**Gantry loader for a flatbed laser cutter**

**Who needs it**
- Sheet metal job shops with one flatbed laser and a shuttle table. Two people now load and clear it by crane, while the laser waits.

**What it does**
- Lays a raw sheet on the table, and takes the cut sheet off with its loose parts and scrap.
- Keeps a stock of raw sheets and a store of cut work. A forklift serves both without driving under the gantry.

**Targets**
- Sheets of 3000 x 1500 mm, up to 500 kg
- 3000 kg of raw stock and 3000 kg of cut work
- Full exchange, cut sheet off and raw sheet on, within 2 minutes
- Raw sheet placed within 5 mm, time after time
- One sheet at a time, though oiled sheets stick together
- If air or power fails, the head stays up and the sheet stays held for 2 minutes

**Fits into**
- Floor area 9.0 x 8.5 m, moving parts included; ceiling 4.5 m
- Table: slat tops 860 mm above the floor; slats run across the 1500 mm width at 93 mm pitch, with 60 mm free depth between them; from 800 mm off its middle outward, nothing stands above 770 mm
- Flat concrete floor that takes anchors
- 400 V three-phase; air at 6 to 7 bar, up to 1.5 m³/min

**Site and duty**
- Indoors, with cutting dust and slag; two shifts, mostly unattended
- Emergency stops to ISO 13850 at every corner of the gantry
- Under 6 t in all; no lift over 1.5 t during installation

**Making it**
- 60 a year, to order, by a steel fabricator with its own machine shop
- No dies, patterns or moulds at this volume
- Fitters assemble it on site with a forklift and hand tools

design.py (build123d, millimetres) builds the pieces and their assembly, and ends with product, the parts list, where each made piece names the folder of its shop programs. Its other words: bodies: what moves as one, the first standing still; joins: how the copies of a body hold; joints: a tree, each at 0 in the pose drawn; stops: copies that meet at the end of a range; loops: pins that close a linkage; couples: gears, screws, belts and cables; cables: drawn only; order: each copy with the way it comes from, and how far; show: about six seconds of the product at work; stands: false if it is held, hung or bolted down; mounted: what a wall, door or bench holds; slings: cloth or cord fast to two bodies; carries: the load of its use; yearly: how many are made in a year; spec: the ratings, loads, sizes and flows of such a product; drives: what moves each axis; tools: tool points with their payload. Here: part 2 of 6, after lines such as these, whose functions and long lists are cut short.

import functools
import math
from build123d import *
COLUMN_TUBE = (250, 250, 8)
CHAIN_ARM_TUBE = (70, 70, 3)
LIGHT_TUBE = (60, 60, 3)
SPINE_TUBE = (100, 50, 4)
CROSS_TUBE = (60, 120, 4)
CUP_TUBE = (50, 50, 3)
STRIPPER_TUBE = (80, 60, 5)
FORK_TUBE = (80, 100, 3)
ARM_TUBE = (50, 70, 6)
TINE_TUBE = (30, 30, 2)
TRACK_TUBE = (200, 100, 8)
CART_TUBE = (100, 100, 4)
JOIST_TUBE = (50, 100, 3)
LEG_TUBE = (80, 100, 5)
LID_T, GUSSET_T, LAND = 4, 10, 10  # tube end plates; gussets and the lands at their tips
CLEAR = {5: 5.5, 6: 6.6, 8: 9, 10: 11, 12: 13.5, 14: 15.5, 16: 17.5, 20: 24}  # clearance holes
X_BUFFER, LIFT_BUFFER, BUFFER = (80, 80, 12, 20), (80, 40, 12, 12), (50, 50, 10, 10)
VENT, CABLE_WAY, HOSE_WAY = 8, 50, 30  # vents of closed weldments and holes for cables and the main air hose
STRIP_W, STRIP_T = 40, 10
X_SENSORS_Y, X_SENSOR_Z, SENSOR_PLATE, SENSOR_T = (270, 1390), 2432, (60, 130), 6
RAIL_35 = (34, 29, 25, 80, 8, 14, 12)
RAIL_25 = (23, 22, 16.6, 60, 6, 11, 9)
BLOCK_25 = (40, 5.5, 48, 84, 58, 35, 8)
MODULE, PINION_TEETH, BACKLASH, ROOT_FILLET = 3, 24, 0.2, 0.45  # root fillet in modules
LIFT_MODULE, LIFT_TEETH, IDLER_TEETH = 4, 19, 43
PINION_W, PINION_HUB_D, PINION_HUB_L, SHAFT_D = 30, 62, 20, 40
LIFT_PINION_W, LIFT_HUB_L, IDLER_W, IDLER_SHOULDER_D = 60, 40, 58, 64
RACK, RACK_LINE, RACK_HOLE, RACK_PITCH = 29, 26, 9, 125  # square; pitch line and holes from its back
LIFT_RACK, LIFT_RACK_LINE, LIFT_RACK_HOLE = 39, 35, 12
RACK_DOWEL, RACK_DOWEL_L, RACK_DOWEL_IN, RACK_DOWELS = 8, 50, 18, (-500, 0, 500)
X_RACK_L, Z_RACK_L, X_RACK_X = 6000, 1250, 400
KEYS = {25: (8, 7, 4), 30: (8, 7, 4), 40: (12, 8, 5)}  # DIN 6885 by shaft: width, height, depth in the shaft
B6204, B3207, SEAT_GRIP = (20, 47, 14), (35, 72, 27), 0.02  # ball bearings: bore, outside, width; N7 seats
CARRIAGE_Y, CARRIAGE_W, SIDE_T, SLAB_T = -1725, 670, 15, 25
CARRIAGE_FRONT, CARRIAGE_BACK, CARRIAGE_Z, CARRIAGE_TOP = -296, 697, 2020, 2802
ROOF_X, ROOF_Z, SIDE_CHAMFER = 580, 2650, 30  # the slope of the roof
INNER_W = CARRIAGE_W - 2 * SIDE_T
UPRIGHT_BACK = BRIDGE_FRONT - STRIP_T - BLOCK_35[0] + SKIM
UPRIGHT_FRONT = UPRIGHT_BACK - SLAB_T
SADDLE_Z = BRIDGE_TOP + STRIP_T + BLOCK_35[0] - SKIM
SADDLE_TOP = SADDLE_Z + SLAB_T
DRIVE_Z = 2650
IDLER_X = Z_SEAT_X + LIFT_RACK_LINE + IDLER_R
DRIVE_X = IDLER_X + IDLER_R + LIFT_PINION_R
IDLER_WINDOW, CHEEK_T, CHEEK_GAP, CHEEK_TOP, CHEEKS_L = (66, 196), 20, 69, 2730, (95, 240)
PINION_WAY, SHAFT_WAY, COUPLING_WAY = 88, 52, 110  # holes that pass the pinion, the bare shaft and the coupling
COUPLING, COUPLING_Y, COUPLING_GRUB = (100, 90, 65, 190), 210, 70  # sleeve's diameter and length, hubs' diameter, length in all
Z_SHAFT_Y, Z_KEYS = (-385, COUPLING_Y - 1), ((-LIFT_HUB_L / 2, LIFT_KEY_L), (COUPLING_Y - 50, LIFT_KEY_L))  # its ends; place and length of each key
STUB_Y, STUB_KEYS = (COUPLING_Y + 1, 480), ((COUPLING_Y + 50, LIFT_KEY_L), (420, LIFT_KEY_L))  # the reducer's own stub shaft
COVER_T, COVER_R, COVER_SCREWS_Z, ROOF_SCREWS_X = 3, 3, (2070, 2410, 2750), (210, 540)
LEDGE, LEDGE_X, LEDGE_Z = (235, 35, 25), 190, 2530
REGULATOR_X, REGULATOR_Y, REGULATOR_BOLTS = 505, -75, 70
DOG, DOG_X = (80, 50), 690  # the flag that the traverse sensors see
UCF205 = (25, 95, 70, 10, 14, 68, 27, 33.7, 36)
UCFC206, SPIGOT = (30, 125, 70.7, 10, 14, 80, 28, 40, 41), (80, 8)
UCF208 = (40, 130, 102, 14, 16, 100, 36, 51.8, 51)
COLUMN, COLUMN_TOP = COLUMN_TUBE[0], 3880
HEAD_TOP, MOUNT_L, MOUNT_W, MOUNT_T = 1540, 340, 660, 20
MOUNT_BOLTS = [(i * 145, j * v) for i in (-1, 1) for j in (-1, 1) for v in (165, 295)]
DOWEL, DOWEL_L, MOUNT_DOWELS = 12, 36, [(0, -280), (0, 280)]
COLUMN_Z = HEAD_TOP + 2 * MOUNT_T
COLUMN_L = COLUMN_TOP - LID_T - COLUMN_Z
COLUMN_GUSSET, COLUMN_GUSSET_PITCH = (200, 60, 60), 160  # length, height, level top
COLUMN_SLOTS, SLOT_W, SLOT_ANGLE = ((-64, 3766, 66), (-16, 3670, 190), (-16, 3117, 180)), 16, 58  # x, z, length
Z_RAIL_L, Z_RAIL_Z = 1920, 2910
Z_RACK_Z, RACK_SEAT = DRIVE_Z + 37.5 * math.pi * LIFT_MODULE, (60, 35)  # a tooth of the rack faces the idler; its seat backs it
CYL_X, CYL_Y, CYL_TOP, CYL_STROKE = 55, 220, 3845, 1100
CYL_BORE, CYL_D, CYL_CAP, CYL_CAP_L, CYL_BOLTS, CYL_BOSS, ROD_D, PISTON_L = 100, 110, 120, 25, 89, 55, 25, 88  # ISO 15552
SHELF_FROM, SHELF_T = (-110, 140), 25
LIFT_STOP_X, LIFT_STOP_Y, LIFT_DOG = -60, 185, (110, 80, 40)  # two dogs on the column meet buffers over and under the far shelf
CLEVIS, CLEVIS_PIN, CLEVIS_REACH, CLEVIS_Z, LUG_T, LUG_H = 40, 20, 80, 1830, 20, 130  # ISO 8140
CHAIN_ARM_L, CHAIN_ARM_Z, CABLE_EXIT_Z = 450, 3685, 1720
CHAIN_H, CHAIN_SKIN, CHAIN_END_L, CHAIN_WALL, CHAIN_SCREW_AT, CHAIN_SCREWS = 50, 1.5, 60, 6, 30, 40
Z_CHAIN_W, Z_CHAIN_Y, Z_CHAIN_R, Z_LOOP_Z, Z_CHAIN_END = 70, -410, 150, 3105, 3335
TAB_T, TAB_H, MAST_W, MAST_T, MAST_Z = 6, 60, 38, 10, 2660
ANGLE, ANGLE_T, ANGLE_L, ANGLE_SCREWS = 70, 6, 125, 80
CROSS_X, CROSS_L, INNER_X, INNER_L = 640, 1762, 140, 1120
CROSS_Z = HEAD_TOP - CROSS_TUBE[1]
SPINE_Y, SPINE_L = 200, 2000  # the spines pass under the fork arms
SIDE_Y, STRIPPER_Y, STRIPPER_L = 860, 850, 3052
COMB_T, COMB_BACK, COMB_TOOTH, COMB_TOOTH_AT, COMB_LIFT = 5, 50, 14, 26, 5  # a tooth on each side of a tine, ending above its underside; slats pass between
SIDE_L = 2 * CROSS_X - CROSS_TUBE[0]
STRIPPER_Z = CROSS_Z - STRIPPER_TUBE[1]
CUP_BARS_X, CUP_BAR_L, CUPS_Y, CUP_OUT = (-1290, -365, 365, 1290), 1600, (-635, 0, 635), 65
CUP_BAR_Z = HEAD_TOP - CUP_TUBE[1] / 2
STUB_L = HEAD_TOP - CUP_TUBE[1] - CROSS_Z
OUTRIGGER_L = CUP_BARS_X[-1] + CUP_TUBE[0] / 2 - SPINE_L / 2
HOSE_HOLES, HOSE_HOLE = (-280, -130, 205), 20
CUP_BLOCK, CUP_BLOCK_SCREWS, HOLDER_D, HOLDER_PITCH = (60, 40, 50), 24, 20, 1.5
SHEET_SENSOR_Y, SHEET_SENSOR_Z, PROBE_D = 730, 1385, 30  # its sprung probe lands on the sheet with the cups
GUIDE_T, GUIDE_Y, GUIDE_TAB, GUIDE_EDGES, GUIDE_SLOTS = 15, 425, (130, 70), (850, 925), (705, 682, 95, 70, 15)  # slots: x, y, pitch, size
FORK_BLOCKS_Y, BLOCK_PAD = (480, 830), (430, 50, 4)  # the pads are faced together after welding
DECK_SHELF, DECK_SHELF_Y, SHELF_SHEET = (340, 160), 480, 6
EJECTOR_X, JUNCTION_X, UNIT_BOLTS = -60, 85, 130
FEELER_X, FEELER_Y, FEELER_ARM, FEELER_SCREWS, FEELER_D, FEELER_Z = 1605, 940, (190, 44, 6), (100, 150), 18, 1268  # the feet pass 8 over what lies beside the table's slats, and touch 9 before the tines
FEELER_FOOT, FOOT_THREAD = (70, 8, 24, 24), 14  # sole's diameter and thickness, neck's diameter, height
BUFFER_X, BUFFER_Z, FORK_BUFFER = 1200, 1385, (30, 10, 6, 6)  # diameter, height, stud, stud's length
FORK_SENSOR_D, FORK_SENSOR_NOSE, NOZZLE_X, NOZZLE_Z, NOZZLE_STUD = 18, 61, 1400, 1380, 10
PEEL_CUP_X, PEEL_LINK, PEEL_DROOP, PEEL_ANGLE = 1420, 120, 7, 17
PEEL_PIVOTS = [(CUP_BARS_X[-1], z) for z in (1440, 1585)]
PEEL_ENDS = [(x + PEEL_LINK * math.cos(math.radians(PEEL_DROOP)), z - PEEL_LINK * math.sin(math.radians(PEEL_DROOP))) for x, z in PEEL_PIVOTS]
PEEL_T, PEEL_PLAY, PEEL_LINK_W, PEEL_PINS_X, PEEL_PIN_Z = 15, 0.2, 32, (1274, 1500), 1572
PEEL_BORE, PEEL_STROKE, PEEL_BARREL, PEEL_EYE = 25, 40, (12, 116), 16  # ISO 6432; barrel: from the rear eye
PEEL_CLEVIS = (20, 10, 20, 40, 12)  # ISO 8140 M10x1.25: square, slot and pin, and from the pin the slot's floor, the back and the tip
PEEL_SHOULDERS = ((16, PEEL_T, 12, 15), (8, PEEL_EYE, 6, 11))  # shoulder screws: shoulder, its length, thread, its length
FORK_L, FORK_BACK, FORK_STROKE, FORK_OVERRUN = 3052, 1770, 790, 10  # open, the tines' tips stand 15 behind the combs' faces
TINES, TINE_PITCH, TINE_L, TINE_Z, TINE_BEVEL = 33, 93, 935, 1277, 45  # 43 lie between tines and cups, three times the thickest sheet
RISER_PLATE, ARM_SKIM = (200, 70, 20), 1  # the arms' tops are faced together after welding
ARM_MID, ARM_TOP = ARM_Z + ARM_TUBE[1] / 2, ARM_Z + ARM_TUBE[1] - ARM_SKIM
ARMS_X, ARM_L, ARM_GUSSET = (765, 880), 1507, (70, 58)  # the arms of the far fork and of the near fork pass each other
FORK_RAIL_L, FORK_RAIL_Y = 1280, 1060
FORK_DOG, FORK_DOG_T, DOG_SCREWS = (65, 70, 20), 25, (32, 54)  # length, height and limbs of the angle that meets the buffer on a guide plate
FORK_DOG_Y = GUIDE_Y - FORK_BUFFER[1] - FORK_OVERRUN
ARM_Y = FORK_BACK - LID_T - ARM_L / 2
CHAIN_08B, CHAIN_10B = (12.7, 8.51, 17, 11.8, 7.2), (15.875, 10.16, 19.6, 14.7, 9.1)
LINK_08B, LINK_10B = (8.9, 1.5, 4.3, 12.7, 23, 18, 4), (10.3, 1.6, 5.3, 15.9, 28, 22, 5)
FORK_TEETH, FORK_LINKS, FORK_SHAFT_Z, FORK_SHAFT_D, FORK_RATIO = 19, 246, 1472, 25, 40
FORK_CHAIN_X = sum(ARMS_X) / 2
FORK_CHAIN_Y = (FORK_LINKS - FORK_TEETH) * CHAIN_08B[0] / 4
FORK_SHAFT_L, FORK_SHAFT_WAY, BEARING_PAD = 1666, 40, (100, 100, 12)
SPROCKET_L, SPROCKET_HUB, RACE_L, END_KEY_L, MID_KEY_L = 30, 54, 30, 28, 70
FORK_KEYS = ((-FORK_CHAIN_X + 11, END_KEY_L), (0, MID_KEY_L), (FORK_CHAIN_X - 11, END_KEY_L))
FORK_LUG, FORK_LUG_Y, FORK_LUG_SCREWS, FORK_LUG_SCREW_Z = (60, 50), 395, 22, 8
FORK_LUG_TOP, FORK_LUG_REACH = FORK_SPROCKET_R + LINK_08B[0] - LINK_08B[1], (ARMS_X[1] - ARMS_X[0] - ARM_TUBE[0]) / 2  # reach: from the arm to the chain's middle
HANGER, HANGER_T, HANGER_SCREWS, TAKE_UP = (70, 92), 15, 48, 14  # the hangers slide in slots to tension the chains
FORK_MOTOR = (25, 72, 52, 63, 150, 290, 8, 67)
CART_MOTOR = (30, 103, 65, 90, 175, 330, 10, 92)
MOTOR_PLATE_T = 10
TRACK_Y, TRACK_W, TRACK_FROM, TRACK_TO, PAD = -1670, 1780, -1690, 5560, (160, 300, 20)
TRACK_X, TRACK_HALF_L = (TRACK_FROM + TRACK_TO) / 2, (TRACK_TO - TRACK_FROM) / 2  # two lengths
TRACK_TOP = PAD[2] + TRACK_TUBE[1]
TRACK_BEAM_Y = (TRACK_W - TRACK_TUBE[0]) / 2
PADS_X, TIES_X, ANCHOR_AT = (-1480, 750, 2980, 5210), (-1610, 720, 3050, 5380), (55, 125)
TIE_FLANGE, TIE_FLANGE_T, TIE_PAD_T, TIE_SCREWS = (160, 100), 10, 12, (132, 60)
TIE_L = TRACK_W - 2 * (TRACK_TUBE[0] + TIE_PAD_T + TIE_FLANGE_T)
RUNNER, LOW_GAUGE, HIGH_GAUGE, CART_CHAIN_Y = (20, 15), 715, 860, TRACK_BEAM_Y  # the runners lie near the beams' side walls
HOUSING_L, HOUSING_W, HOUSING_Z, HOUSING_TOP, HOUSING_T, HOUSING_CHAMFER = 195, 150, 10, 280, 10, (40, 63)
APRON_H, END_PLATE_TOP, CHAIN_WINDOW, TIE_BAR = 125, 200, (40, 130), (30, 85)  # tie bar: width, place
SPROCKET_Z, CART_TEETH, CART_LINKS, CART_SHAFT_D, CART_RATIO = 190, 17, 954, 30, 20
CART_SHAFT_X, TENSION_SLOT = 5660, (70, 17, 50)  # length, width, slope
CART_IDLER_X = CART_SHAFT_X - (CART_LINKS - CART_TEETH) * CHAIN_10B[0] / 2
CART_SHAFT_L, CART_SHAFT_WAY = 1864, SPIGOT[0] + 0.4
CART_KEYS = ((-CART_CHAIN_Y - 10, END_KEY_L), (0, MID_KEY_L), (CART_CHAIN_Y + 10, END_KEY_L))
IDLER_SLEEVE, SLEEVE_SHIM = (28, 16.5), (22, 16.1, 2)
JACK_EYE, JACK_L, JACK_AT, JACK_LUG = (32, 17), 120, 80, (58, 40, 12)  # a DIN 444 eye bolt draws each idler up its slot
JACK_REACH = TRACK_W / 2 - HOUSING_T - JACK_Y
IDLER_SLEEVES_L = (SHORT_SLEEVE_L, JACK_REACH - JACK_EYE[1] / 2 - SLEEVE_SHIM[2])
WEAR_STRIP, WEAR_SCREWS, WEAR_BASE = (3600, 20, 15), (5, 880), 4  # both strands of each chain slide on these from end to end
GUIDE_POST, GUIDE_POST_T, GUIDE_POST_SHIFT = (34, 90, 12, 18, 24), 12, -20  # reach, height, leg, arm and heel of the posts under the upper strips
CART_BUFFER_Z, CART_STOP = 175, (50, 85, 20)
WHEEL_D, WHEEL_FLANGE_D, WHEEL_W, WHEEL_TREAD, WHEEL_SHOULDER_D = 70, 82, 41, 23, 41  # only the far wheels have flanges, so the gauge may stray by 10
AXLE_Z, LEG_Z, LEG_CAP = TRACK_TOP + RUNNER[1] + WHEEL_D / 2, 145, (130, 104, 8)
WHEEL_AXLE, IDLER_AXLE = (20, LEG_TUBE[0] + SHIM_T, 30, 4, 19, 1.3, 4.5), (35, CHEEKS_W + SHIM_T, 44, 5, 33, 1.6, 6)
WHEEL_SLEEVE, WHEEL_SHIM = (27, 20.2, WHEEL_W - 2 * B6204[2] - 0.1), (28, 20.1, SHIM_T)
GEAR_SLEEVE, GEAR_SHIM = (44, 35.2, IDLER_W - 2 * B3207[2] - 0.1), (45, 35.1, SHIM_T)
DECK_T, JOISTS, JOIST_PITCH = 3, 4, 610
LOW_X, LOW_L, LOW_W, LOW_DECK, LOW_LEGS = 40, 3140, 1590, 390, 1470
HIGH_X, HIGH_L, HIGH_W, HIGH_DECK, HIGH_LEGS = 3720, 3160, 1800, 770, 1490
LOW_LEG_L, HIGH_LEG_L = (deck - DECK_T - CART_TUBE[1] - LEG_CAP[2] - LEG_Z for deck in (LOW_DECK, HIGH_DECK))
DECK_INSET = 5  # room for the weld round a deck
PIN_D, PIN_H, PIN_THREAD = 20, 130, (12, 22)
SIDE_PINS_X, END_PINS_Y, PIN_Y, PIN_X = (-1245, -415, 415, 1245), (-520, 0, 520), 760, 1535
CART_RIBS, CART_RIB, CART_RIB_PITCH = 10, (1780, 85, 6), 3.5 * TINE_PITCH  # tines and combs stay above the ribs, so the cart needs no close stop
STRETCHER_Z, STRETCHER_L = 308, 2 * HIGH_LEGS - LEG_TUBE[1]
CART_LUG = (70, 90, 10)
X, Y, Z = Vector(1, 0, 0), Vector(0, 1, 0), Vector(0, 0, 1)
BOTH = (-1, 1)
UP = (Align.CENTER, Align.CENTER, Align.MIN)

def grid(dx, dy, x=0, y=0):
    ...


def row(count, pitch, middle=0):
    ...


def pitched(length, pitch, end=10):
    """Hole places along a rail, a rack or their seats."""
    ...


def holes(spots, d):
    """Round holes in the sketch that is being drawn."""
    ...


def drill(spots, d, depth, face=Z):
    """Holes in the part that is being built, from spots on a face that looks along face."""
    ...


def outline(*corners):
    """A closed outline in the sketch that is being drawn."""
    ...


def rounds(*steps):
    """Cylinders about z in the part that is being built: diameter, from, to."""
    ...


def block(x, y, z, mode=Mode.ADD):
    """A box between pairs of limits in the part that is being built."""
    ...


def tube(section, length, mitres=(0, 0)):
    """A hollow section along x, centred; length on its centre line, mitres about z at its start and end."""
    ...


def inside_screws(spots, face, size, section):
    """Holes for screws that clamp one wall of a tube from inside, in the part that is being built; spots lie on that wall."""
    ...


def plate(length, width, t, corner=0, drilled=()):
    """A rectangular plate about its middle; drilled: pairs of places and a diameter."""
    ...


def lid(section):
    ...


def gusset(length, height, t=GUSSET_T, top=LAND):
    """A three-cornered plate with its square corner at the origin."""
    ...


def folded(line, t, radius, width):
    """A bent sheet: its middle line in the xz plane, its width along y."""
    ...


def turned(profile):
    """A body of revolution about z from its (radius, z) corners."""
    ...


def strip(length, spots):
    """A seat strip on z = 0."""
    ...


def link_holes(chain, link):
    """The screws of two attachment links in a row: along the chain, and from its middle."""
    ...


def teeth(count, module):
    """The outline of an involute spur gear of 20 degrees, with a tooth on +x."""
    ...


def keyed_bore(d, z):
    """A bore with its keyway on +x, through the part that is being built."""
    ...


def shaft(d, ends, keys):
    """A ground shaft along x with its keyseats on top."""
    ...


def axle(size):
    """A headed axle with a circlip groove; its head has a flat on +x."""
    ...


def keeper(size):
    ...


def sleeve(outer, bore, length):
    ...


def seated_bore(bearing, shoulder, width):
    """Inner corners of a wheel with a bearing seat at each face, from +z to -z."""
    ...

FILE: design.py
def cheek(length):
    with BuildPart() as piece:
        with BuildSketch():
            outline((0, 0), (length, 0), (length, CHEEK_TOP - SADDLE_TOP), (0, CHEEK_TOP - SADDLE_TOP))
            holes([(IDLER_X - UPRIGHT_BACK, DRIVE_Z - SADDLE_TOP)], IDLER_AXLE[0])
            if length > DRIVE_X - UPRIGHT_BACK:
                holes([(DRIVE_X - UPRIGHT_BACK, DRIVE_Z - SADDLE_TOP)], SHAFT_WAY)
                holes(grid(UCF208[2], UCF208[2], DRIVE_X - UPRIGHT_BACK, DRIVE_Z - SADDLE_TOP), UCF208[3])
        extrude(amount=CHEEK_T / 2, both=True)
    return piece.part


def make_idler_cheek():
    return cheek(CHEEKS_L[0])


def make_bearing_cheek():
    return cheek(CHEEKS_L[1])


def make_cylinder_shelf():
    x, y = SHELF_FROM
    with BuildPart() as shelf:
        with BuildSketch():
            outline((x - CYL_X, y - CYL_Y), (UPRIGHT_FRONT - CYL_X, y - CYL_Y), (UPRIGHT_FRONT - CYL_X, INNER_W / 2 - CYL_Y), (x - CYL_X, INNER_W / 2 - CYL_Y))
            holes([(0, 0)], CYL_BOSS + 1)
            holes(grid(CYL_BOLTS, CYL_BOLTS), CLEAR[10])
            holes([(LIFT_STOP_X - CYL_X, LIFT_STOP_Y - CYL_Y)], LIFT_BUFFER[2])
        extrude(amount=SHELF_T / 2, both=True)
    return shelf.part


def make_side_ledge():
    return plate(*LEDGE)


def make_sensor_flag():
    return plate(*DOG, SENSOR_T)


def make_chain_mast():
    near, far, top = Z_CHAIN_Y - Z_CHAIN_W / 2 + CARRIAGE_W / 2, -MAST_W, Z_CHAIN_END - MAST_Z
    with BuildPart() as mast:
        with BuildSketch():
            outline((0, 0), (0, top), (near, top), (near, top - TAB_H), (far, top - 2 * TAB_H), (far, 0))
            holes([(near + Z_CHAIN_W / 2 + i * CHAIN_SCREWS / 2, top - CHAIN_SCREW_AT) for i in BOTH], CLEAR[6])
        extrude(amount=MAST_T / 2, both=True)
    return mast.part


def make_front_cover():
    middle = (CARRIAGE_TOP + CARRIAGE_Z) / 2
    spots = [(j * (CARRIAGE_W - SIDE_T) / 2, z - middle) for j in BOTH for z in COVER_SCREWS_Z]
    return plate(CARRIAGE_W + 6, CARRIAGE_TOP - CARRIAGE_Z, COVER_T, 2, [(spots, CLEAR[6])])


ROOF_LINE = [(UPRIGHT_FRONT, CARRIAGE_TOP + COVER_T / 2), (ROOF_X + 2, CARRIAGE_TOP + COVER_T / 2), (CARRIAGE_BACK + 2, ROOF_Z + COVER_T / 2), (CARRIAGE_BACK + 2, SADDLE_Z)]
ROOF_W, ROOF_HOLE = CARRIAGE_W + 6, (215, -285)  # the way of the cables to the mast


def make_carriage_roof():
    with BuildPart() as roof:
        add(folded(ROOF_LINE, COVER_T, COVER_R, ROOF_W))
        top = CARRIAGE_TOP + COVER_T
        drill([(x, j * (CARRIAGE_W - SIDE_T) / 2, top) for x in ROOF_SCREWS_X for j in BOTH], CLEAR[6], COVER_T)
        drill([(REGULATOR_X, REGULATOR_Y + j * REGULATOR_BOLTS / 2, top) for j in BOTH], CLEAR[6], COVER_T)
        drill([(*ROOF_HOLE, top), (REGULATOR_X, REGULATOR_Y, top)], CABLE_WAY, COVER_T)
    return roof.part


def make_chain_angle():
    with BuildPart() as angle:
        with BuildSketch(Plane.YZ):
            outline((0, 0), (ANGLE, 0), (ANGLE, ANGLE_T), (ANGLE_T, ANGLE_T), (ANGLE_T, ANGLE), (0, ANGLE))
        extrude(amount=ANGLE_L / 2, both=True)
        drill([(i * ANGLE_SCREWS / 2, 0, ANGLE / 2) for i in BOTH], CLEAR[8], ANGLE_T, -Y)
        drill([(-10 + i * CHAIN_SCREWS / 2, 15 + CHAIN_SCREW_AT, 0) for i in BOTH], CLEAR[6], ANGLE_T, -Z)
    return angle.part


def pinion(count, module, width, hub):
    with BuildPart() as gear:
        extrude(teeth(count, module), amount=width)
        rounds((PINION_HUB_D, width, width + hub))
        keyed_bore(SHAFT_D, (0, width + hub))
        drill([(PINION_HUB_D / 2, 0, width + hub / 2)], 8, PINION_HUB_D / 4, X)
    return gear.part


def make_pinion():
    return pinion(PINION_TEETH, MODULE, PINION_W, PINION_HUB_L)


def make_lift_pinion():
    return pinion(LIFT_TEETH, LIFT_MODULE, LIFT_PINION_W, LIFT_HUB_L)


def make_lift_idler():
    with BuildPart() as gear:
        extrude(teeth(IDLER_TEETH, LIFT_MODULE), amount=IDLER_W / 2, both=True)
        add(turned([(0, IDLER_W / 2), *seated_bore(B3207, IDLER_SHOULDER_D, IDLER_W), (0, -IDLER_W / 2)]), mode=Mode.SUBTRACT)
    return gear.part


def make_idler_axle():
    return axle(IDLER_AXLE)


def make_idler_keeper():
    return keeper(IDLER_AXLE)


def make_idler_spacer():
    return sleeve(*GEAR_SLEEVE)


def make_lift_shaft():
    return shaft(SHAFT_D, Z_SHAFT_Y, Z_KEYS)


def make_reducer_stub():
    return shaft(SHAFT_D, STUB_Y, STUB_KEYS)


# ======== Column

def make_column_tube():
    middle, wall = COLUMN_Z + COLUMN_L / 2, COLUMN_TUBE[2]
    with BuildPart() as column:  # its top face here looks toward the near portal
        add(tube(COLUMN_TUBE, COLUMN_L))
        with BuildSketch(Plane.XY.offset(COLUMN / 2)):
            for x, z, length in COLUMN_SLOTS:
                with Locations((z - middle, -x)):
                    SlotCenterToCenter(length, SLOT_W, rotation=SLOT_ANGLE - 90)
        extrude(amount=-wall, mode=Mode.SUBTRACT)
        drill([(CHAIN_ARM_Z - middle, COLUMN / 2, CABLE_WAY)], CABLE_WAY, wall, Y)
        drill([(CABLE_EXIT_Z - middle, 0, -COLUMN / 2)], CABLE_WAY, wall, -Z)
    return column.part


def make_column_lid():
    return lid(COLUMN_TUBE)


def make_column_flange():
    return plate(MOUNT_L, MOUNT_W, MOUNT_T, LAND, [(MOUNT_BOLTS, CLEAR[16]), (MOUNT_DOWELS, DOWEL)])


def make_column_gusset():
    return gusset(*COLUMN_GUSSET[:2], top=COLUMN_GUSSET[2])


def make_column_strip():
    return strip(Z_RAIL_L, pitched(Z_RAIL_L, RAIL_35[3]))


def make_rack_seat():
    """Backs the rack at the height of the rail strips; screws and dowels go into its upstand."""
    (width, height), side, z = RACK_SEAT, LIFT_RACK / 2, STRIP_T + LIFT_RACK_HOLE
    with BuildPart() as seat:
        with BuildSketch(Plane.YZ):
            outline((-side, 0), (width - side, 0), (width - side, height), (side, height), (side, STRIP_T), (-side, STRIP_T))
        extrude(amount=Z_RACK_L / 2, both=True)
        drill([(x, side, z) for x in pitched(Z_RACK_L, RACK_PITCH)], 8, width - LIFT_RACK, -Y)
        drill([(x, side, z) for x in RACK_DOWELS], RACK_DOWEL, width - LIFT_RACK, -Y)
    return seat.part


def make_lift_dog():
    return plate(*LIFT_DOG)


def make_balance_lug():
    reach = CYL_Y - COLUMN / 2
    with BuildPart() as lug:
        with BuildSketch():
            outline((0, 30 - LUG_H), (reach + 25, -25), (reach + 25, 25), (0, 30))
            holes([(reach, 0)], CLEVIS_PIN + 0.2)
        extrude(amount=LUG_T / 2, both=True)
    return lug.part


def make_chain_arm():
    w, h, wall = CHAIN_ARM_TUBE
    with BuildPart() as arm:
        add(tube(CHAIN_ARM_TUBE, CHAIN_ARM_L))
        drill([(CHAIN_ARM_L / 2 + Z_CHAIN_Y, 0, -h / 2)], CABLE_WAY - 4, wall, -Z)
        drill([(CHAIN_ARM_L / 2 - CABLE_WAY, -w / 2, 0)], CABLE_WAY, wall, -Y)
    return arm.part


def make_chain_arm_lid():
    return lid(CHAIN_ARM_TUBE)


def make_chain_tab():
    spots = [(i * CHAIN_SCREWS / 2, -CHAIN_SCREW_AT) for i in BOTH]
    return plate(Z_CHAIN_W, 2 * TAB_H - 20, TAB_T, 0, [(spots, CLEAR[6])])


# ======== Head

def make_head_plate():
    return plate(MOUNT_L, MOUNT_W, MOUNT_T, LAND, [(MOUNT_BOLTS, 16), (MOUNT_DOWELS, DOWEL)])


def make_spine():
    return tube(SPINE_TUBE, SPINE_L)


def make_cross_beam():
    w, z = CROSS_TUBE[0], FORK_SHAFT_Z - CROSS_Z - CROSS_TUBE[1] / 2
    with BuildPart() as beam:
        add(tube(CROSS_TUBE, CROSS_L))
        drill([(-FORK_CHAIN_Y, w / 2, z)], FORK_SHAFT_WAY, w, Y)
        drill([(j * FORK_LUG_Y, -w / 2, z + FORK_LUG_SCREW_Z) for j in BOTH], FORK_SENSOR_D, w, -Y)
    return beam.part


def make_bearing_pad():
    return plate(*BEARING_PAD, 5, [([(0, 0)], FORK_SHAFT_WAY), (grid(UCF205[2], UCF205[2]), UCF205[3])])


def make_cross_beam_lid():
    return lid(CROSS_TUBE)


def make_inner_beam():
    return tube(CROSS_TUBE, INNER_L)


def make_side_beam():
    return tube(CUP_TUBE, SIDE_L)


def make_side_stub():
    return tube(SPINE_TUBE, STUB_L)


def make_cup_bar_stub():
    return tube(CUP_TUBE, STUB_L)


def make_outrigger():
    return tube(CUP_TUBE, OUTRIGGER_L)


def make_cup_bar():
    w = CUP_TUBE[0]
    with BuildPart() as bar:
        add(tube(CUP_TUBE, CUP_BAR_L))
        inside_screws([(y + j * CUP_BLOCK_SCREWS / 2, w / 2, 0) for y in (*CUPS_Y, SHEET_SENSOR_Y) for j in BOTH], Y, 8, CUP_TUBE)
        drill([(y, w / 2, 0) for y in HOSE_HOLES], HOSE_HOLE, w, Y)
    return bar.part


def make_stripper_bar():
    w, h, wall = STRIPPER_TUBE
    with BuildPart() as bar:
        add(tube(STRIPPER_TUBE, STRIPPER_L))
        drill([(i * (FEELER_X - x), 0, h / 2) for i in BOTH for x in FEELER_SCREWS], 6, wall)
        drill([(i * BUFFER_X, w / 2, BUFFER_Z - STRIPPER_Z - h / 2) for i in BOTH], FORK_BUFFER[2], wall, Y)
        drill([(-NOZZLE_X, -w / 2, NOZZLE_Z - STRIPPER_Z - h / 2)], 8, wall, -Y)
    return bar.part


def make_stripper_lid():
    return lid(STRIPPER_TUBE)


def make_stripper_comb():
    height = STRIPPER_Z + COMB_BACK - TINE_Z - COMB_LIFT
    with BuildPart() as comb:
        with BuildSketch():
            with Locations((0, COMB_BACK / 2)):
                Rectangle(STRIPPER_L, COMB_BACK)
            with Locations(*[(x, COMB_BACK - height / 2) for x in row(TINES, TINE_PITCH)]):
                with GridLocations(2 * COMB_TOOTH_AT, 1, 2, 1):
                    RectangleRounded(COMB_TOOTH, height, 3)
            holes([(NOZZLE_X, NOZZLE_Z - STRIPPER_Z)], 8)
        extrude(amount=COMB_T / 2, both=True)
    return comb.part


def fork_block_holes(arm_x):
    return [spot for y in FORK_BLOCKS_Y for spot in grid(BLOCK_25[5], BLOCK_25[5], arm_x, y)]


HANGER_X = FORK_CHAIN_X - RACE_L / 2 - HANGER_T / 2
HANGER_SLOTS = [(HANGER_X, FORK_CHAIN_Y + j * HANGER_SCREWS / 2) for j in BOTH]


def guide_plate(k):
    inner, outer, end = CROSS_X - CROSS_TUBE[0] / 2, GUIDE_EDGES[k], SIDE_Y + CUP_TUBE[0] / 2
    x, y, pitch, length, width = GUIDE_SLOTS
    with BuildPart() as guide:
        with BuildSketch():
            outline((inner, GUIDE_Y), (outer, GUIDE_Y), (outer, end), (inner - GUIDE_TAB[0], end), (inner - GUIDE_TAB[0], end - GUIDE_TAB[1]), (inner, end - GUIDE_TAB[1]))
            with Locations(*[(x + k * 30 - 15, v) for v in row(4, pitch, y)]):
                SlotOverall(length, width, mode=Mode.SUBTRACT)
            holes(fork_block_holes(ARMS_X[k]), CLEAR[6])
            if k == 0:
                with Locations(*HANGER_SLOTS):
                    SlotCenterToCenter(TAKE_UP, CLEAR[8], rotation=90, mode=Mode.SUBTRACT)
        extrude(amount=GUIDE_T / 2, both=True)
        drill([(ARMS_X[k], GUIDE_Y, 0)], FORK_BUFFER[2], 14, -Y)
    return guide.part


def make_far_guide_plate():
    return guide_plate(0)


def make_near_guide_plate():
    return guide_plate(1)


PAD_Y = sum(FORK_BLOCKS_Y) / 2


def make_block_pad():
    """Its top is the seat of two fork blocks."""
    with BuildPart() as pad:
        Box(*BLOCK_PAD, align=UP)
        drill([(y - PAD_Y, x, BLOCK_PAD[2]) for x, y in fork_block_holes(0)], CLEAR[6], BLOCK_PAD[2])
    return pad.part


def make_valve_shelf():
    spots = [(x, j * UNIT_BOLTS / 2) for x in (EJECTOR_X, JUNCTION_X) for j in BOTH]
    return plate(*DECK_SHELF, SHELF_SHEET, LAND, [(spots, 6)])


def motor_plate(motor, reach, low, high):
    """Holds a gearmotor by its side; the shaft is at the origin and the welded edge at x = -reach."""
    with BuildPart() as piece:
        with BuildSketch():
            outline((-reach, low), (motor[1] - 10, low), (motor[1] - 10, high), (-reach, high))
            holes([(0, 0)], motor[0] + 25)
            holes(grid(motor[7], motor[7]), CLEAR[motor[6]])
        extrude(amount=MOTOR_PLATE_T / 2, both=True)
    return piece.part


def make_fork_motor_plate():
    return motor_plate(FORK_MOTOR, SIDE_Y - CUP_TUBE[0] / 2 - FORK_CHAIN_Y, CROSS_Z + 2 - FORK_SHAFT_Z, HEAD_TOP - 5 - FORK_SHAFT_Z)


def make_fork_shaft():
    return shaft(FORK_SHAFT_D, (-FORK_SHAFT_L / 2, FORK_SHAFT_L / 2), FORK_KEYS)


def make_idler_hanger():
    with BuildPart() as hanger:
        add(plate(*HANGER, HANGER_T, 0, [([(0, HANGER[1] / 2 - HEAD_TOP + FORK_SHAFT_Z)], 12)]))
        drill([(j * HANGER_SCREWS / 2, HANGER[1] / 2, 0) for j in BOTH], 8, 18, Y)
    return hanger.part


def make_cup_block():
    length, width, height = CUP_BLOCK
    with BuildPart() as piece:
        block((0, length), (-width / 2, width / 2), (-height / 2, height / 2))
        drill([(CUP_OUT - CUP_TUBE[0] / 2, 0, height / 2)], HOLDER_D, height)
        drill([(0, j * CUP_BLOCK_SCREWS / 2, 0) for j in BOTH], 8, 20, -X)
    return piece.part


def make_peel_bracket():
    """Hooks round the outer cup bar; x and y are the head's x and z."""
    inner, outer, under = CUP_BARS_X[-1] - CUP_TUBE[0] / 2, CUP_BARS_X[-1] + CUP_TUBE[0] / 2, HEAD_TOP - CUP_TUBE[1]
    foot, top = PEEL_PIVOTS[0][1] - 25, PEEL_PIVOTS[1][1] + 20
    with BuildPart() as bracket:
        with BuildSketch():
            outline((inner - 40, foot), (outer, foot), (outer, under), (inner, under), (inner, HEAD_TOP), (outer, HEAD_TOP), (outer, top), (inner, top), (inner - 40, HEAD_TOP))
            holes(PEEL_PIVOTS, PEEL_SHOULDERS[0][2])
        extrude(amount=PEEL_T / 2, both=True)
    return bracket.part


def make_peel_anchor():
    """Stands on the cup bar and takes the rod's clevis; the pin is at the origin."""
    foot, tip = HEAD_TOP - PEEL_PIN_Z, PEEL_CLEVIS[4]
    with BuildPart() as anchor:
        with BuildSketch():
            outline((-tip, foot), (30, foot), (tip, -tip), (tip, tip), (-tip, tip))
            holes([(0, 0)], PEEL_CLEVIS[1])
        extrude(amount=PEEL_CLEVIS[1] / 2, both=True)
    return anchor.part


def make_peel_lever():
    (x, z), (end, low), eye = PEEL_PIVOTS[0], PEEL_ENDS[0], PEEL_PINS_X[1]
    front, back, top = eye - PEEL_BARREL[0] + 1, eye + 19, PEEL_PIN_Z + 15
    with BuildPart() as lever:
        with BuildSketch() as flat:
            outline((x - 22, z - 22), (end + 40, low - 22), (back, z + 40), (back, top), (front, top), (front, z + 55), (end + 25, low + 22), (x - 22, z + 22))
            fillet(flat.vertices(), 8)
            holes([(x, z), (end, low)], PEEL_SHOULDERS[0][0])
            holes([(eye, PEEL_PIN_Z)], PEEL_SHOULDERS[1][2])
        extrude(amount=PEEL_T / 2, both=True)
    return lever.part


def make_peel_link():
    with BuildPart() as link:
        with BuildSketch():
            with Locations((PEEL_LINK / 2, 0)):
                SlotCenterToCenter(PEEL_LINK, PEEL_LINK_W)
            holes([(0, 0), (PEEL_LINK, 0)], PEEL_SHOULDERS[0][0])
        extrude(amount=PEEL_T / 2, both=True)
    return link.part


def make_peel_carrier():
    """Hangs upright on lever and link, and holds the peel cup's block."""
    (x, low), (_, high) = PEEL_ENDS
    with BuildPart() as carrier:
        with BuildSketch():
            with Locations((x + 8, (low + high) / 2)):
                RectangleRounded(56, high - low + 36, 8)
            holes(PEEL_ENDS, PEEL_SHOULDERS[0][2])
            holes([(PEEL_CUP_X + i * CUP_BLOCK_SCREWS / 2, CUP_BAR_Z) for i in BOTH], CLEAR[8])
        extrude(amount=PEEL_T / 2, both=True)
    return carrier.part


def make_feeler_arm():
    length, width, t = FEELER_ARM
    out = FEELER_Y - STRIPPER_Y
    with BuildPart() as arm:
        with BuildSketch():
            with Locations((width / 2 - length / 2, 0)):
                RectangleRounded(length, width, LAND)
            with Locations((0, out / 2 - LAND)):
                RectangleRounded(width, out + width + 2 * LAND, LAND)
            holes([(0, out)], FEELER_D)
            holes([(-x, 0) for x in FEELER_SCREWS], CLEAR[6])
        extrude(amount=t / 2, both=True)
    return arm.part


FOOT_PROFILE = [(0, 0), (FEELER_FOOT[0] / 2 - 1, 0), (FEELER_FOOT[0] / 2, 1), (FEELER_FOOT[0] / 2, FEELER_FOOT[1]), (FEELER_FOOT[2] / 2, FEELER_FOOT[3] - 6), (FEELER_FOOT[2] / 2, FEELER_FOOT[3]), (0, FEELER_FOOT[3])]


def make_feeler_foot():
    with BuildPart() as foot:
        add(turned(FOOT_PROFILE))
        drill([(0, 0, FEELER_FOOT[3])], 8, FOOT_THREAD)
    return foot.part


# ======== Forks

def make_fork_bar():
    with BuildPart() as bar:
        add(tube(FORK_TUBE, FORK_L))
        drill([(TINE_PITCH / 2, 0, -FORK_TUBE[1] / 2)], VENT, FORK_TUBE[2], -Z)
    return bar.part


def make_fork_bar_lid():
    return lid(FORK_TUBE)


def make_tine():
    return tube(TINE_TUBE, TINE_L, (TINE_BEVEL, 0))


def fork_arm(k):
    w, h, wall = ARM_TUBE
    z, top = FORK_SHAFT_Z + (1 - 2 * k) * FORK_LUG_SCREW_Z - ARM_MID, ARM_TOP - ARM_MID
    with BuildPart() as arm:
        add(tube(ARM_TUBE, ARM_L))
        split(bisect_by=Plane.XY.offset(top), keep=Keep.BOTTOM)
        drill([(FORK_RAIL_Y - ARM_Y + x, 0, top) for x in pitched(FORK_RAIL_L, RAIL_25[3])], 6, wall)
        drill([(FORK_DOG_Y - ARM_Y - x, 0, top) for x in DOG_SCREWS], 8, wall)
        drill([(FORK_LUG_Y - ARM_Y + j * FORK_LUG_SCREWS / 2, w / 2, z) for j in BOTH], CLEAR[6], w, Y)
    return arm.part


def make_far_fork_arm():
    return fork_arm(0)


def make_near_fork_arm():
    return fork_arm(1)


def make_arm_lid():
    return lid(ARM_TUBE)


def make_arm_riser():
    return plate(*RISER_PLATE, 5)


def make_arm_gusset():
    return gusset(*ARM_GUSSET, t=SENSOR_T)


def make_fork_dog():
    """Screwed on once the fork is slid in; x from the face that meets the buffer."""
    length, height, limb = FORK_DOG
    with BuildPart() as dog:
        with BuildSketch():
            outline((0, 0), (length, 0), (length, limb), (limb, limb), (limb, height), (0, height))
        extrude(amount=FORK_DOG_T / 2, both=True)
        drill([(x, limb, 0) for x in DOG_SCREWS], CLEAR[8], limb, Y)
    return dog.part


def make_fork_lug():
    """Lies beside a chain strand, under the tabs of two attachment links; x from the arm's face, z from the sprockets' axes."""
    width, height = FORK_LUG
    with BuildPart() as lug:
        block((0, FORK_LUG_REACH - CHAIN_08B[2] / 2 - 0.2), (-width / 2, width / 2), (FORK_LUG_TOP - height, FORK_LUG_TOP))
        drill([(0, j * FORK_LUG_SCREWS / 2, FORK_LUG_SCREW_Z) for j in BOTH], 6, 16, -X)
        drill([(FORK_LUG_REACH - out, y, FORK_LUG_TOP) for y, out in link_holes(CHAIN_08B, LINK_08B)], LINK_08B[6], 13)
    return lug.part


# ======== Track

WEAR_HOLES = row(*WEAR_SCREWS)


def make_track_beam():
    """Its -x end butts on its fellow."""
    with BuildPart() as beam:
        add(tube(TRACK_TUBE, TRACK_HALF_L))
        drill([(x + (WEAR_STRIP[0] - TRACK_HALF_L) / 2, 0, TRACK_TUBE[1] / 2) for x in WEAR_HOLES], 5, TRACK_TUBE[2])
    return beam.part


def make_track_tie():
    with BuildPart() as tie:
        add(tube(CART_TUBE, TIE_L))
        drill([(0, 0, -CART_TUBE[1] / 2)], VENT, CART_TUBE[2], -Z)
    return tie.part


def make_tie_flange():
    return plate(*TIE_FLANGE, TIE_FLANGE_T, 5, [(grid(*TIE_SCREWS), CLEAR[10])])


def make_tie_pad():
    return plate(*TIE_FLANGE, TIE_PAD_T, 5, [(grid(*TIE_SCREWS), 10)])


def make_track_pad():
    return plate(*PAD, LAND, [([ANCHOR_AT], CLEAR[16])])


def make_runner():
    with BuildPart() as runner:
        Box(TRACK_HALF_L, *RUNNER, align=UP)
    return runner.part


def make_guide_post():
    """Reaches over the lower strand and carries the upper wear strip; x from the chain's middle outward."""
    (reach, height, leg, arm, heel), tip = GUIDE_POST, WEAR_STRIP[1] / 2
    back = tip - reach
    with BuildPart() as post:
        with BuildSketch():
            outline((back - heel, 0), (back + leg, 0), (back + leg, height - arm), (tip, height - arm), (tip, height), (back, height), (back, leg), (back - heel, leg))
        extrude(amount=GUIDE_POST_T / 2, both=True)
        drill([(0, height, 0)], 5, arm, Y)
    return post.part


def make_cart_stop():
    """Straddles a runner at the drive's end."""
    width, height, t = CART_STOP
    with BuildPart() as stop:
        with BuildSketch():
            Rectangle(width, height, align=(Align.CENTER, Align.MIN))
            Rectangle(*RUNNER, align=(Align.CENTER, Align.MIN), mode=Mode.SUBTRACT)
            holes([(0, CART_BUFFER_Z - TRACK_TOP)], BUFFER[2])
        extrude(amount=t / 2, both=True)
    return stop.part


def make_track_end_plate():
    """Closes a track beam; x from the track's centre line."""
    outer, inner, housing = TRACK_W / 2, TRACK_W / 2 - TRACK_TUBE[0], TRACK_W / 2 - HOUSING_W
    a, b, top = CART_CHAIN_Y - CHAIN_WINDOW[0] / 2, CART_CHAIN_Y + CHAIN_WINDOW[0] / 2, HOUSING_TOP - 20
    with BuildPart() as end:
        with BuildSketch():
            outline((inner, HOUSING_Z), (outer, HOUSING_Z), (outer, top), (b, top), (b, CHAIN_WINDOW[1]), (a, CHAIN_WINDOW[1]), (a, top), (housing, top), (housing, END_PLATE_TOP), (inner, END_PLATE_TOP))
            holes([(y, CART_BUFFER_Z) for y in (LOW_GAUGE, HIGH_GAUGE)], BUFFER[2])
            holes([(TRACK_BEAM_Y, 40)], VENT + 2)
        extrude(amount=HOUSING_T / 2, both=True)
    return end.part


def housing_cheek(drive):
    """x from the end plate outward."""
    with BuildPart() as piece:
        with BuildSketch():
            if drive:
                x = CART_SHAFT_X - TRACK_TO - HOUSING_T
                outline((0, HOUSING_Z), (HOUSING_L, HOUSING_Z), (HOUSING_L, HOUSING_TOP - 20), (HOUSING_L - 20, HOUSING_TOP), (20, HOUSING_TOP), (0, HOUSING_TOP - 20))
                holes([(x, SPROCKET_Z)], CART_SHAFT_WAY)
                holes(grid(UCFC206[2], UCFC206[2], x, SPROCKET_Z), UCFC206[3])
            else:
                length, width, slope = TENSION_SLOT
                x, (dx, dz) = TRACK_FROM - HOUSING_T - CART_IDLER_X, HOUSING_CHAMFER
                outline((0, HOUSING_Z), (HOUSING_L, HOUSING_Z), (HOUSING_L, HOUSING_TOP - dz), (HOUSING_L - dx, HOUSING_TOP), (20, HOUSING_TOP), (0, HOUSING_TOP - 20))
                with Locations(Pos(x, SPROCKET_Z) * Rot(0, 0, slope) * Pos(length / 2 - 5, 0)):
                    SlotCenterToCenter(length, width, mode=Mode.SUBTRACT)
        extrude(amount=HOUSING_T / 2, both=True)
    return piece.part


def make_idler_housing_cheek():
    return housing_cheek(False)


def make_drive_housing_cheek():
    return housing_cheek(True)


def make_housing_apron():
    return plate(HOUSING_W - 2 * HOUSING_T, APRON_H, HOUSING_T)


def make_housing_tie():
    return plate(TIE_BAR[0], HOUSING_W - 2 * HOUSING_T, HOUSING_T)


def make_jack_lug():
    length, width, t = JACK_LUG
    return plate(length, width, t, 0, [([(length / 2 - JACK_REACH, 0)], CLEAR[16])])

def make_cart_motor_plate():
    return motor_plate(CART_MOTOR, CART_SHAFT_X - TIES_X[-1] - CART_TUBE[0] / 2, PAD[2] + 5 - SPROCKET_Z, 80)


def make_cart_shaft():
    return shaft(CART_SHAFT_D, (-CART_SHAFT_L / 2, CART_SHAFT_L / 2), CART_KEYS)


def make_short_idler_sleeve():
    return sleeve(*IDLER_SLEEVE, IDLER_SLEEVES_L[0])


def make_long_idler_sleeve():
    return sleeve(*IDLER_SLEEVE, IDLER_SLEEVES_L[1])


# ======== Carts

def rim_tube(length, pins=()):
    """One side of a mitred cart frame, its outer face toward -y; pins: places along it and from its centre line."""
    with BuildPart() as piece:
        add(tube(CART_TUBE, length - CART_TUBE[0], (45, -45)))
        if pins:
            inside_screws([(x, y, CART_TUBE[1] / 2) for x, y in pins], Z, 12, CART_TUBE)
        drill([(100, 0, -CART_TUBE[1] / 2)], VENT, CART_TUBE[2], -Z)
    return piece.part


def make_low_side():
    return rim_tube(LOW_L, [(x, (LOW_W - CART_TUBE[0]) / 2 - PIN_Y) for x in SIDE_PINS_X])


def make_low_end():
    return rim_tube(LOW_W, [(y, (LOW_L - CART_TUBE[0]) / 2 - PIN_X) for y in END_PINS_Y])


def make_low_joist():
    return tube(JOIST_TUBE, LOW_W - 2 * CART_TUBE[0])


PINS = [(x, -PIN_Y) for x in SIDE_PINS_X] + [(PIN_X, y) for y in END_PINS_Y]


def make_low_deck():
    return plate(LOW_L - 2 * DECK_INSET, LOW_W - 2 * DECK_INSET, DECK_T, 3, [(PINS, CLEAR[12])])


def make_high_side():
    return rim_tube(HIGH_L)


def make_high_end():
    return rim_tube(HIGH_W)


def make_high_joist():
    return tube(JOIST_TUBE, HIGH_W - 2 * CART_TUBE[0])


def make_high_deck():
    return plate(HIGH_L - 2 * DECK_INSET, HIGH_W - 2 * DECK_INSET, DECK_T, 3)


def make_deck_rib():
    return plate(*CART_RIB)


def make_stretcher():
    return tube(LIGHT_TUBE, STRETCHER_L)


def leg(length):
    with BuildPart() as piece:
        add(tube(LEG_TUBE, length))
        drill([(AXLE_Z - LEG_Z - length / 2, LEG_TUBE[0] / 2, 0)], WHEEL_AXLE[0], LEG_TUBE[0], Y)
    return piece.part


def make_low_leg():
    return leg(LOW_LEG_L)


def make_high_leg():
    return leg(HIGH_LEG_L)


def make_leg_cap():
    return plate(*LEG_CAP, 5)


def make_cart_lug():
    """Takes the tabs of two attachment links; y from the chain's middle toward the leg."""
    length, width, t = CART_LUG
    with BuildPart() as lug:
        with BuildSketch():
            with Locations((0, CHAIN_10B[2] / 2 + 0.2 + width / 2)):
                Rectangle(length, width)
            holes(link_holes(CHAIN_10B, LINK_10B), LINK_10B[6])
        extrude(amount=t / 2, both=True)
    return lug.part


WHEEL_RIM = [(WHEEL_FLANGE_D / 2 - 1, -WHEEL_W / 2), (WHEEL_FLANGE_D / 2, 1 - WHEEL_W / 2), (WHEEL_FLANGE_D / 2, -WHEEL_TREAD / 2), (WHEEL_D / 2, -WHEEL_TREAD / 2)]


def make_wheel():
    return turned(WHEEL_RIM + [(r, -z) for r, z in WHEEL_RIM[::-1]] + seated_bore(B6204, WHEEL_SHOULDER_D, WHEEL_W))


def make_plain_wheel():
    rim = [(WHEEL_D / 2 - 1, -WHEEL_W / 2), (WHEEL_D / 2, 1 - WHEEL_W / 2)]
    return turned(rim + [(r, -z) for r, z in rim[::-1]] + seated_bore(B6204, WHEEL_SHOULDER_D, WHEEL_W))


def make_wheel_axle():
    return axle(WHEEL_AXLE)


def make_wheel_keeper():
    return keeper(WHEEL_AXLE)


def make_wheel_spacer():
    return sleeve(*WHEEL_SLEEVE)


PIN_PROFILE = [(0, 0), (PIN_D / 2, 0), (PIN_D / 2, PIN_H - 3), (PIN_D / 2 - 3, PIN_H), (0, PIN_H)]


def make_locating_pin():
    with BuildPart() as pin:
        add(turned(PIN_PROFILE))
        drill([(0, 0, 0)], *PIN_THREAD, -Z)
    return pin.part


# ======== Bought parts

HEX = {6: (10, 4, 5.2), 8: (13, 5.3, 6.8), 10: (16, 6.4, 8.4), 12: (18, 7.5, 10.8), 14: (21, 8.8, 12.8), 16: (24, 10, 14.8), 20: (30, 12.5, 10)}  # across flats, head, nut
SOCKET = {5: (8.5, 4), 6: (10, 5), 8: (13, 6), 10: (16, 8), 12: (18, 10)}  # head, key


def hexagon(across, z0, z1, mode=Mode.ADD):
    """A hexagon prism about z in the part that is being built."""
    with BuildPart(mode=Mode.PRIVATE) as prism:
        with BuildSketch(Plane.XY.offset(z0)):
            RegularPolygon(across / 2, 6, major_radius=False)
        extrude(amount=z1 - z0)
    add(prism.part, mode=mode)


@functools.cache
def make_screw(standard, d, length):
    """ISO 4762 cap screw, ISO 4017 bolt, ISO 7380 button screw or ISO 4026 set screw."""
    with BuildPart() as screw:
        rounds((d, -length, 0))
        if standard == "ISO4762":
            rounds((SOCKET[d][0], 0, d))
            hexagon(SOCKET[d][1], 0.45 * d, d, Mode.SUBTRACT)
        elif standard == "ISO4017":
            hexagon(HEX[d][0], 0, HEX[d][1])
        elif standard == "ISO7380":
            Cone((0.95 if d < 6 else 0.875) * d, 0.5 * d, 0.55 * d, align=UP)
            hexagon(2 * d / 3, 0.2 * d, d, Mode.SUBTRACT)
        else:
            hexagon(d / 2, -d / 3, 0, Mode.SUBTRACT)
    return screw.part


@functools.cache
def make_nut(d):
    with BuildPart() as nut:
        hexagon(HEX[d][0], 0, HEX[d][2])
        drill([(0, 0, HEX[d][2])], d, HEX[d][2])
    return nut.part


CLIP_10, CLIP_20, CLIP_35 = (1, 3.3, 1.8, 1.5, 3, 9.6, 2), (1.2, 4, 2.6, 2, 4, 19, 3.6), (1.5, 5.6, 3.9, 2.5, 5, 33, 5)


def make_dowel(d, length):
    with BuildPart() as dowel:
        rounds((d, 0, length))
        chamfer(dowel.edges().filter_by(GeomType.CIRCLE), d / 10)
    return dowel.part


def make_jack_bolt():
    """DIN 444, its eye about y, its shank toward +z."""
    with BuildPart() as bolt:
        with BuildSketch(Plane.XZ):
            Circle(JACK_EYE[0] / 2)
        extrude(amount=JACK_EYE[1] / 2, both=True)
        rounds((16, 10, JACK_L))
        drill([(0, JACK_EYE[1] / 2, 0)], 16.1, JACK_EYE[1], Y)
    return bolt.part


def make_key(d, length):
    with BuildPart() as key:
        with BuildSketch():
            SlotOverall(length, KEYS[d][0])
        extrude(amount=KEYS[d][1])
    return key.part


def make_circlip(t, lug, back, hole, wide, groove, gap):
    """DIN 471, sprung into its groove."""
    inner, across = groove / 2, gap / 2 + wide / 2
    with BuildPart() as ring:
        with BuildSketch() as flat:
            with Locations((0, 0.2 * back)):
                Circle(inner + 0.8 * back)
            with Locations((-across, -0.6 * inner), (across, -0.6 * inner)):
                Rectangle(wide, inner + lug, align=(Align.CENTER, Align.MAX))
            Circle(inner + lug, mode=Mode.INTERSECT)
            Circle(inner, mode=Mode.SUBTRACT)
            Rectangle(gap, inner + 2 * lug, align=(Align.CENTER, Align.MAX), mode=Mode.SUBTRACT)
            fillet(flat.vertices(), 0.15 * back)
            holes([(i * across, -math.sqrt((inner + lug - hole) ** 2 - across**2)) for i in BOTH], hole)
        extrude(amount=t)
    return ring.part


def make_shoulder_screw(d, length, thread, thread_length):
    with BuildPart() as screw:
        rounds((1.5 * d, 0, 0.7 * d), (d - 0.04, -length - PEEL_PLAY, 0), (thread, -length - thread_length, 0))
        hexagon(d / 2, 0.3 * d, d, Mode.SUBTRACT)
    return screw.part


def make_bearing_ring(bearing, outer):
    bore, outside, width = bearing
    split_d = bore + 0.32 * (outside - bore)
    return sleeve(outside, split_d + 0.1, width) if outer else sleeve(split_d, bore, width)


def rail_bar(size, length, play=0):
    w, h, n = size[0] / 2 + play, size[1], size[2] / 2 + play
    half = [(w, -play), (w, 0.45 * h), (n, 0.58 * h), (n, 0.68 * h), (w, 0.8 * h), (w, 0.95 * h + play), (w - 0.05 * h, h + play)]
    with BuildPart() as bar:
        with BuildSketch(Plane.YZ):
            outline(*half, *[(-a, b) for a, b in half[::-1]])
        extrude(amount=length / 2, both=True)
    return bar.part


def make_rail(size, length):
    """A rail over 4000 comes in matched lengths that butt; it is drawn as one"""
    with BuildPart() as rail:
        add(rail_bar(size, length))
        spots = [(x, 0, size[1]) for x in pitched(length, size[3])]
        drill(spots, CLEAR[size[4]], size[1])
        drill(spots, size[5], size[6])
    return rail.part


def make_block(rail, size):
    height, gap, width, length, steel, pitch, deep = size
    with BuildPart() as piece:
        block((-steel / 2, steel / 2), (-width / 2, width / 2), (gap, height))
        block((-length / 2, length / 2), (1 - width / 2, width / 2 - 1), (gap, height - 2))  # end caps with wipers
        add(rail_bar(rail, length, 0.05), mode=Mode.SUBTRACT)
        drill([(x, y, height) for x, y in grid(pitch, pitch)], rail[4], deep)
    return piece.part


def make_rack(length, module, side, line, hole, dowels=()):
    """Its back on y = 0, teeth toward +y, a gap at x = 0, screwed down along z; butted lengths are drawn as one"""
    pitch, slope = math.pi * module, math.tan(math.radians(20))
    count, root, tip = int(length / 2 / pitch - 0.5), pitch / 4 - 1.25 * module * slope, pitch / 4 + module * slope
    gap = [(-tip, side), (-root, line - 1.25 * module), (root, line - 1.25 * module), (tip, side)]
    with BuildPart() as rack:
        with BuildSketch():
            outline((length / 2, side), (length / 2, 0), (-length / 2, 0), (-length / 2, side), *[(k * pitch + x, y) for k in range(-count, count + 1) for x, y in gap])
            if dowels:
                holes([(x, hole) for x in dowels], RACK_DOWEL)
        extrude(amount=side)
        spots = [(x, hole, side) for x in pitched(length, RACK_PITCH)]
        drill(spots, CLEAR[8], side)
        drill(spots, *RAIL_35[5:])
    return rack.part


COUPLING_GRUBS = [(COUPLING[2] / 2, 0, k * COUPLING_GRUB) for k in BOTH]


def make_shaft_coupling():
    """Two crowned hubs in a toothed sleeve, which take up what the welded plates are out of line; drawn as one"""
    outside, length, hub, over_all = COUPLING
    with BuildPart() as coupling:
        rounds((hub, -over_all / 2, over_all / 2), (outside, -length / 2, length / 2))
        keyed_bore(SHAFT_D, (-over_all / 2, over_all / 2))
        drill(COUPLING_GRUBS, 8, hub / 4, X)
    return coupling.part


def make_bearing_housing(size):
    bore, flange, bolts, bolt, t, hub, hub_h, ring, height = size
    with BuildPart() as housing:
        with BuildSketch():
            Circle(flange / 2) if size is UCFC206 else RectangleRounded(flange, flange, (flange - bolts) / 2)
            holes(grid(bolts, bolts), bolt + 2)
        extrude(amount=t)
        with Locations((0, 0, t)):
            Cone(hub / 2 - 0.5, 0.46 * hub, hub_h - t, align=UP)
        if size is UCFC206:
            rounds((SPIGOT[0], -SPIGOT[1], 0))
        drill([(0, 0, hub_h)], ring + 0.1, height)
        drill([(0, 0, t - 0.05)], ring + 4, 6.1, -Z)  # ball track of the insert
    return housing.part


def insert_grub(size):
    """Thread and length of an insert's grub screw, and its height over the flange's back."""
    return (8, 8, size[8] - 7) if size[0] > 30 else (6, 6, size[8] - 4.5)


def make_bearing_insert(size):
    d, _, z = insert_grub(size)
    with BuildPart() as ring:
        rounds((size[7], 2, size[8]), (size[7] + 3.9, size[4], size[4] + 6))
        drill([(0, 0, size[8])], size[0], size[8])
        drill([(0, size[7] / 2, z)], d, size[7] / 2, Y)
    return ring.part


def sprocket_disc(chain, count):
    pitch, roller, _, _, t = chain
    r = pitch / 2 / math.sin(math.pi / count)
    with BuildPart() as disc:
        with BuildSketch():
            Circle(r + 0.22 * pitch)
            with PolarLocations(r + roller / 2, count):
                SlotCenterToCenter(roller, 1.01 * roller, mode=Mode.SUBTRACT)
        extrude(amount=t / 2, both=True)
    return disc.part


def make_sprocket(chain, count, bore):
    with BuildPart() as sprocket:
        add(sprocket_disc(chain, count))
        rounds((SPROCKET_HUB, 0, SPROCKET_L - chain[4] / 2))
        keyed_bore(bore, (-SPROCKET_L, SPROCKET_L))
        drill([(SPROCKET_HUB / 2, 0, SPROCKET_L / 2)], 6, SPROCKET_HUB / 2, X)
    return sprocket.part


def make_idler_sprocket(chain, count):
    with BuildPart() as sprocket:
        add(sprocket_disc(chain, count))
        rounds((48, -7, 7))
        drill([(0, 0, 7)], 28.1, 14)
        drill([(0, 0, 3.05)], 34.1, 6.1)  # ball track
    return sprocket.part


def make_idler_race(bore):
    with BuildPart() as race:
        rounds((28, -RACE_L / 2, RACE_L / 2), (34, -3, 3))
        drill([(0, 0, RACE_L / 2)], bore + 0.2, RACE_L)
    return race.part
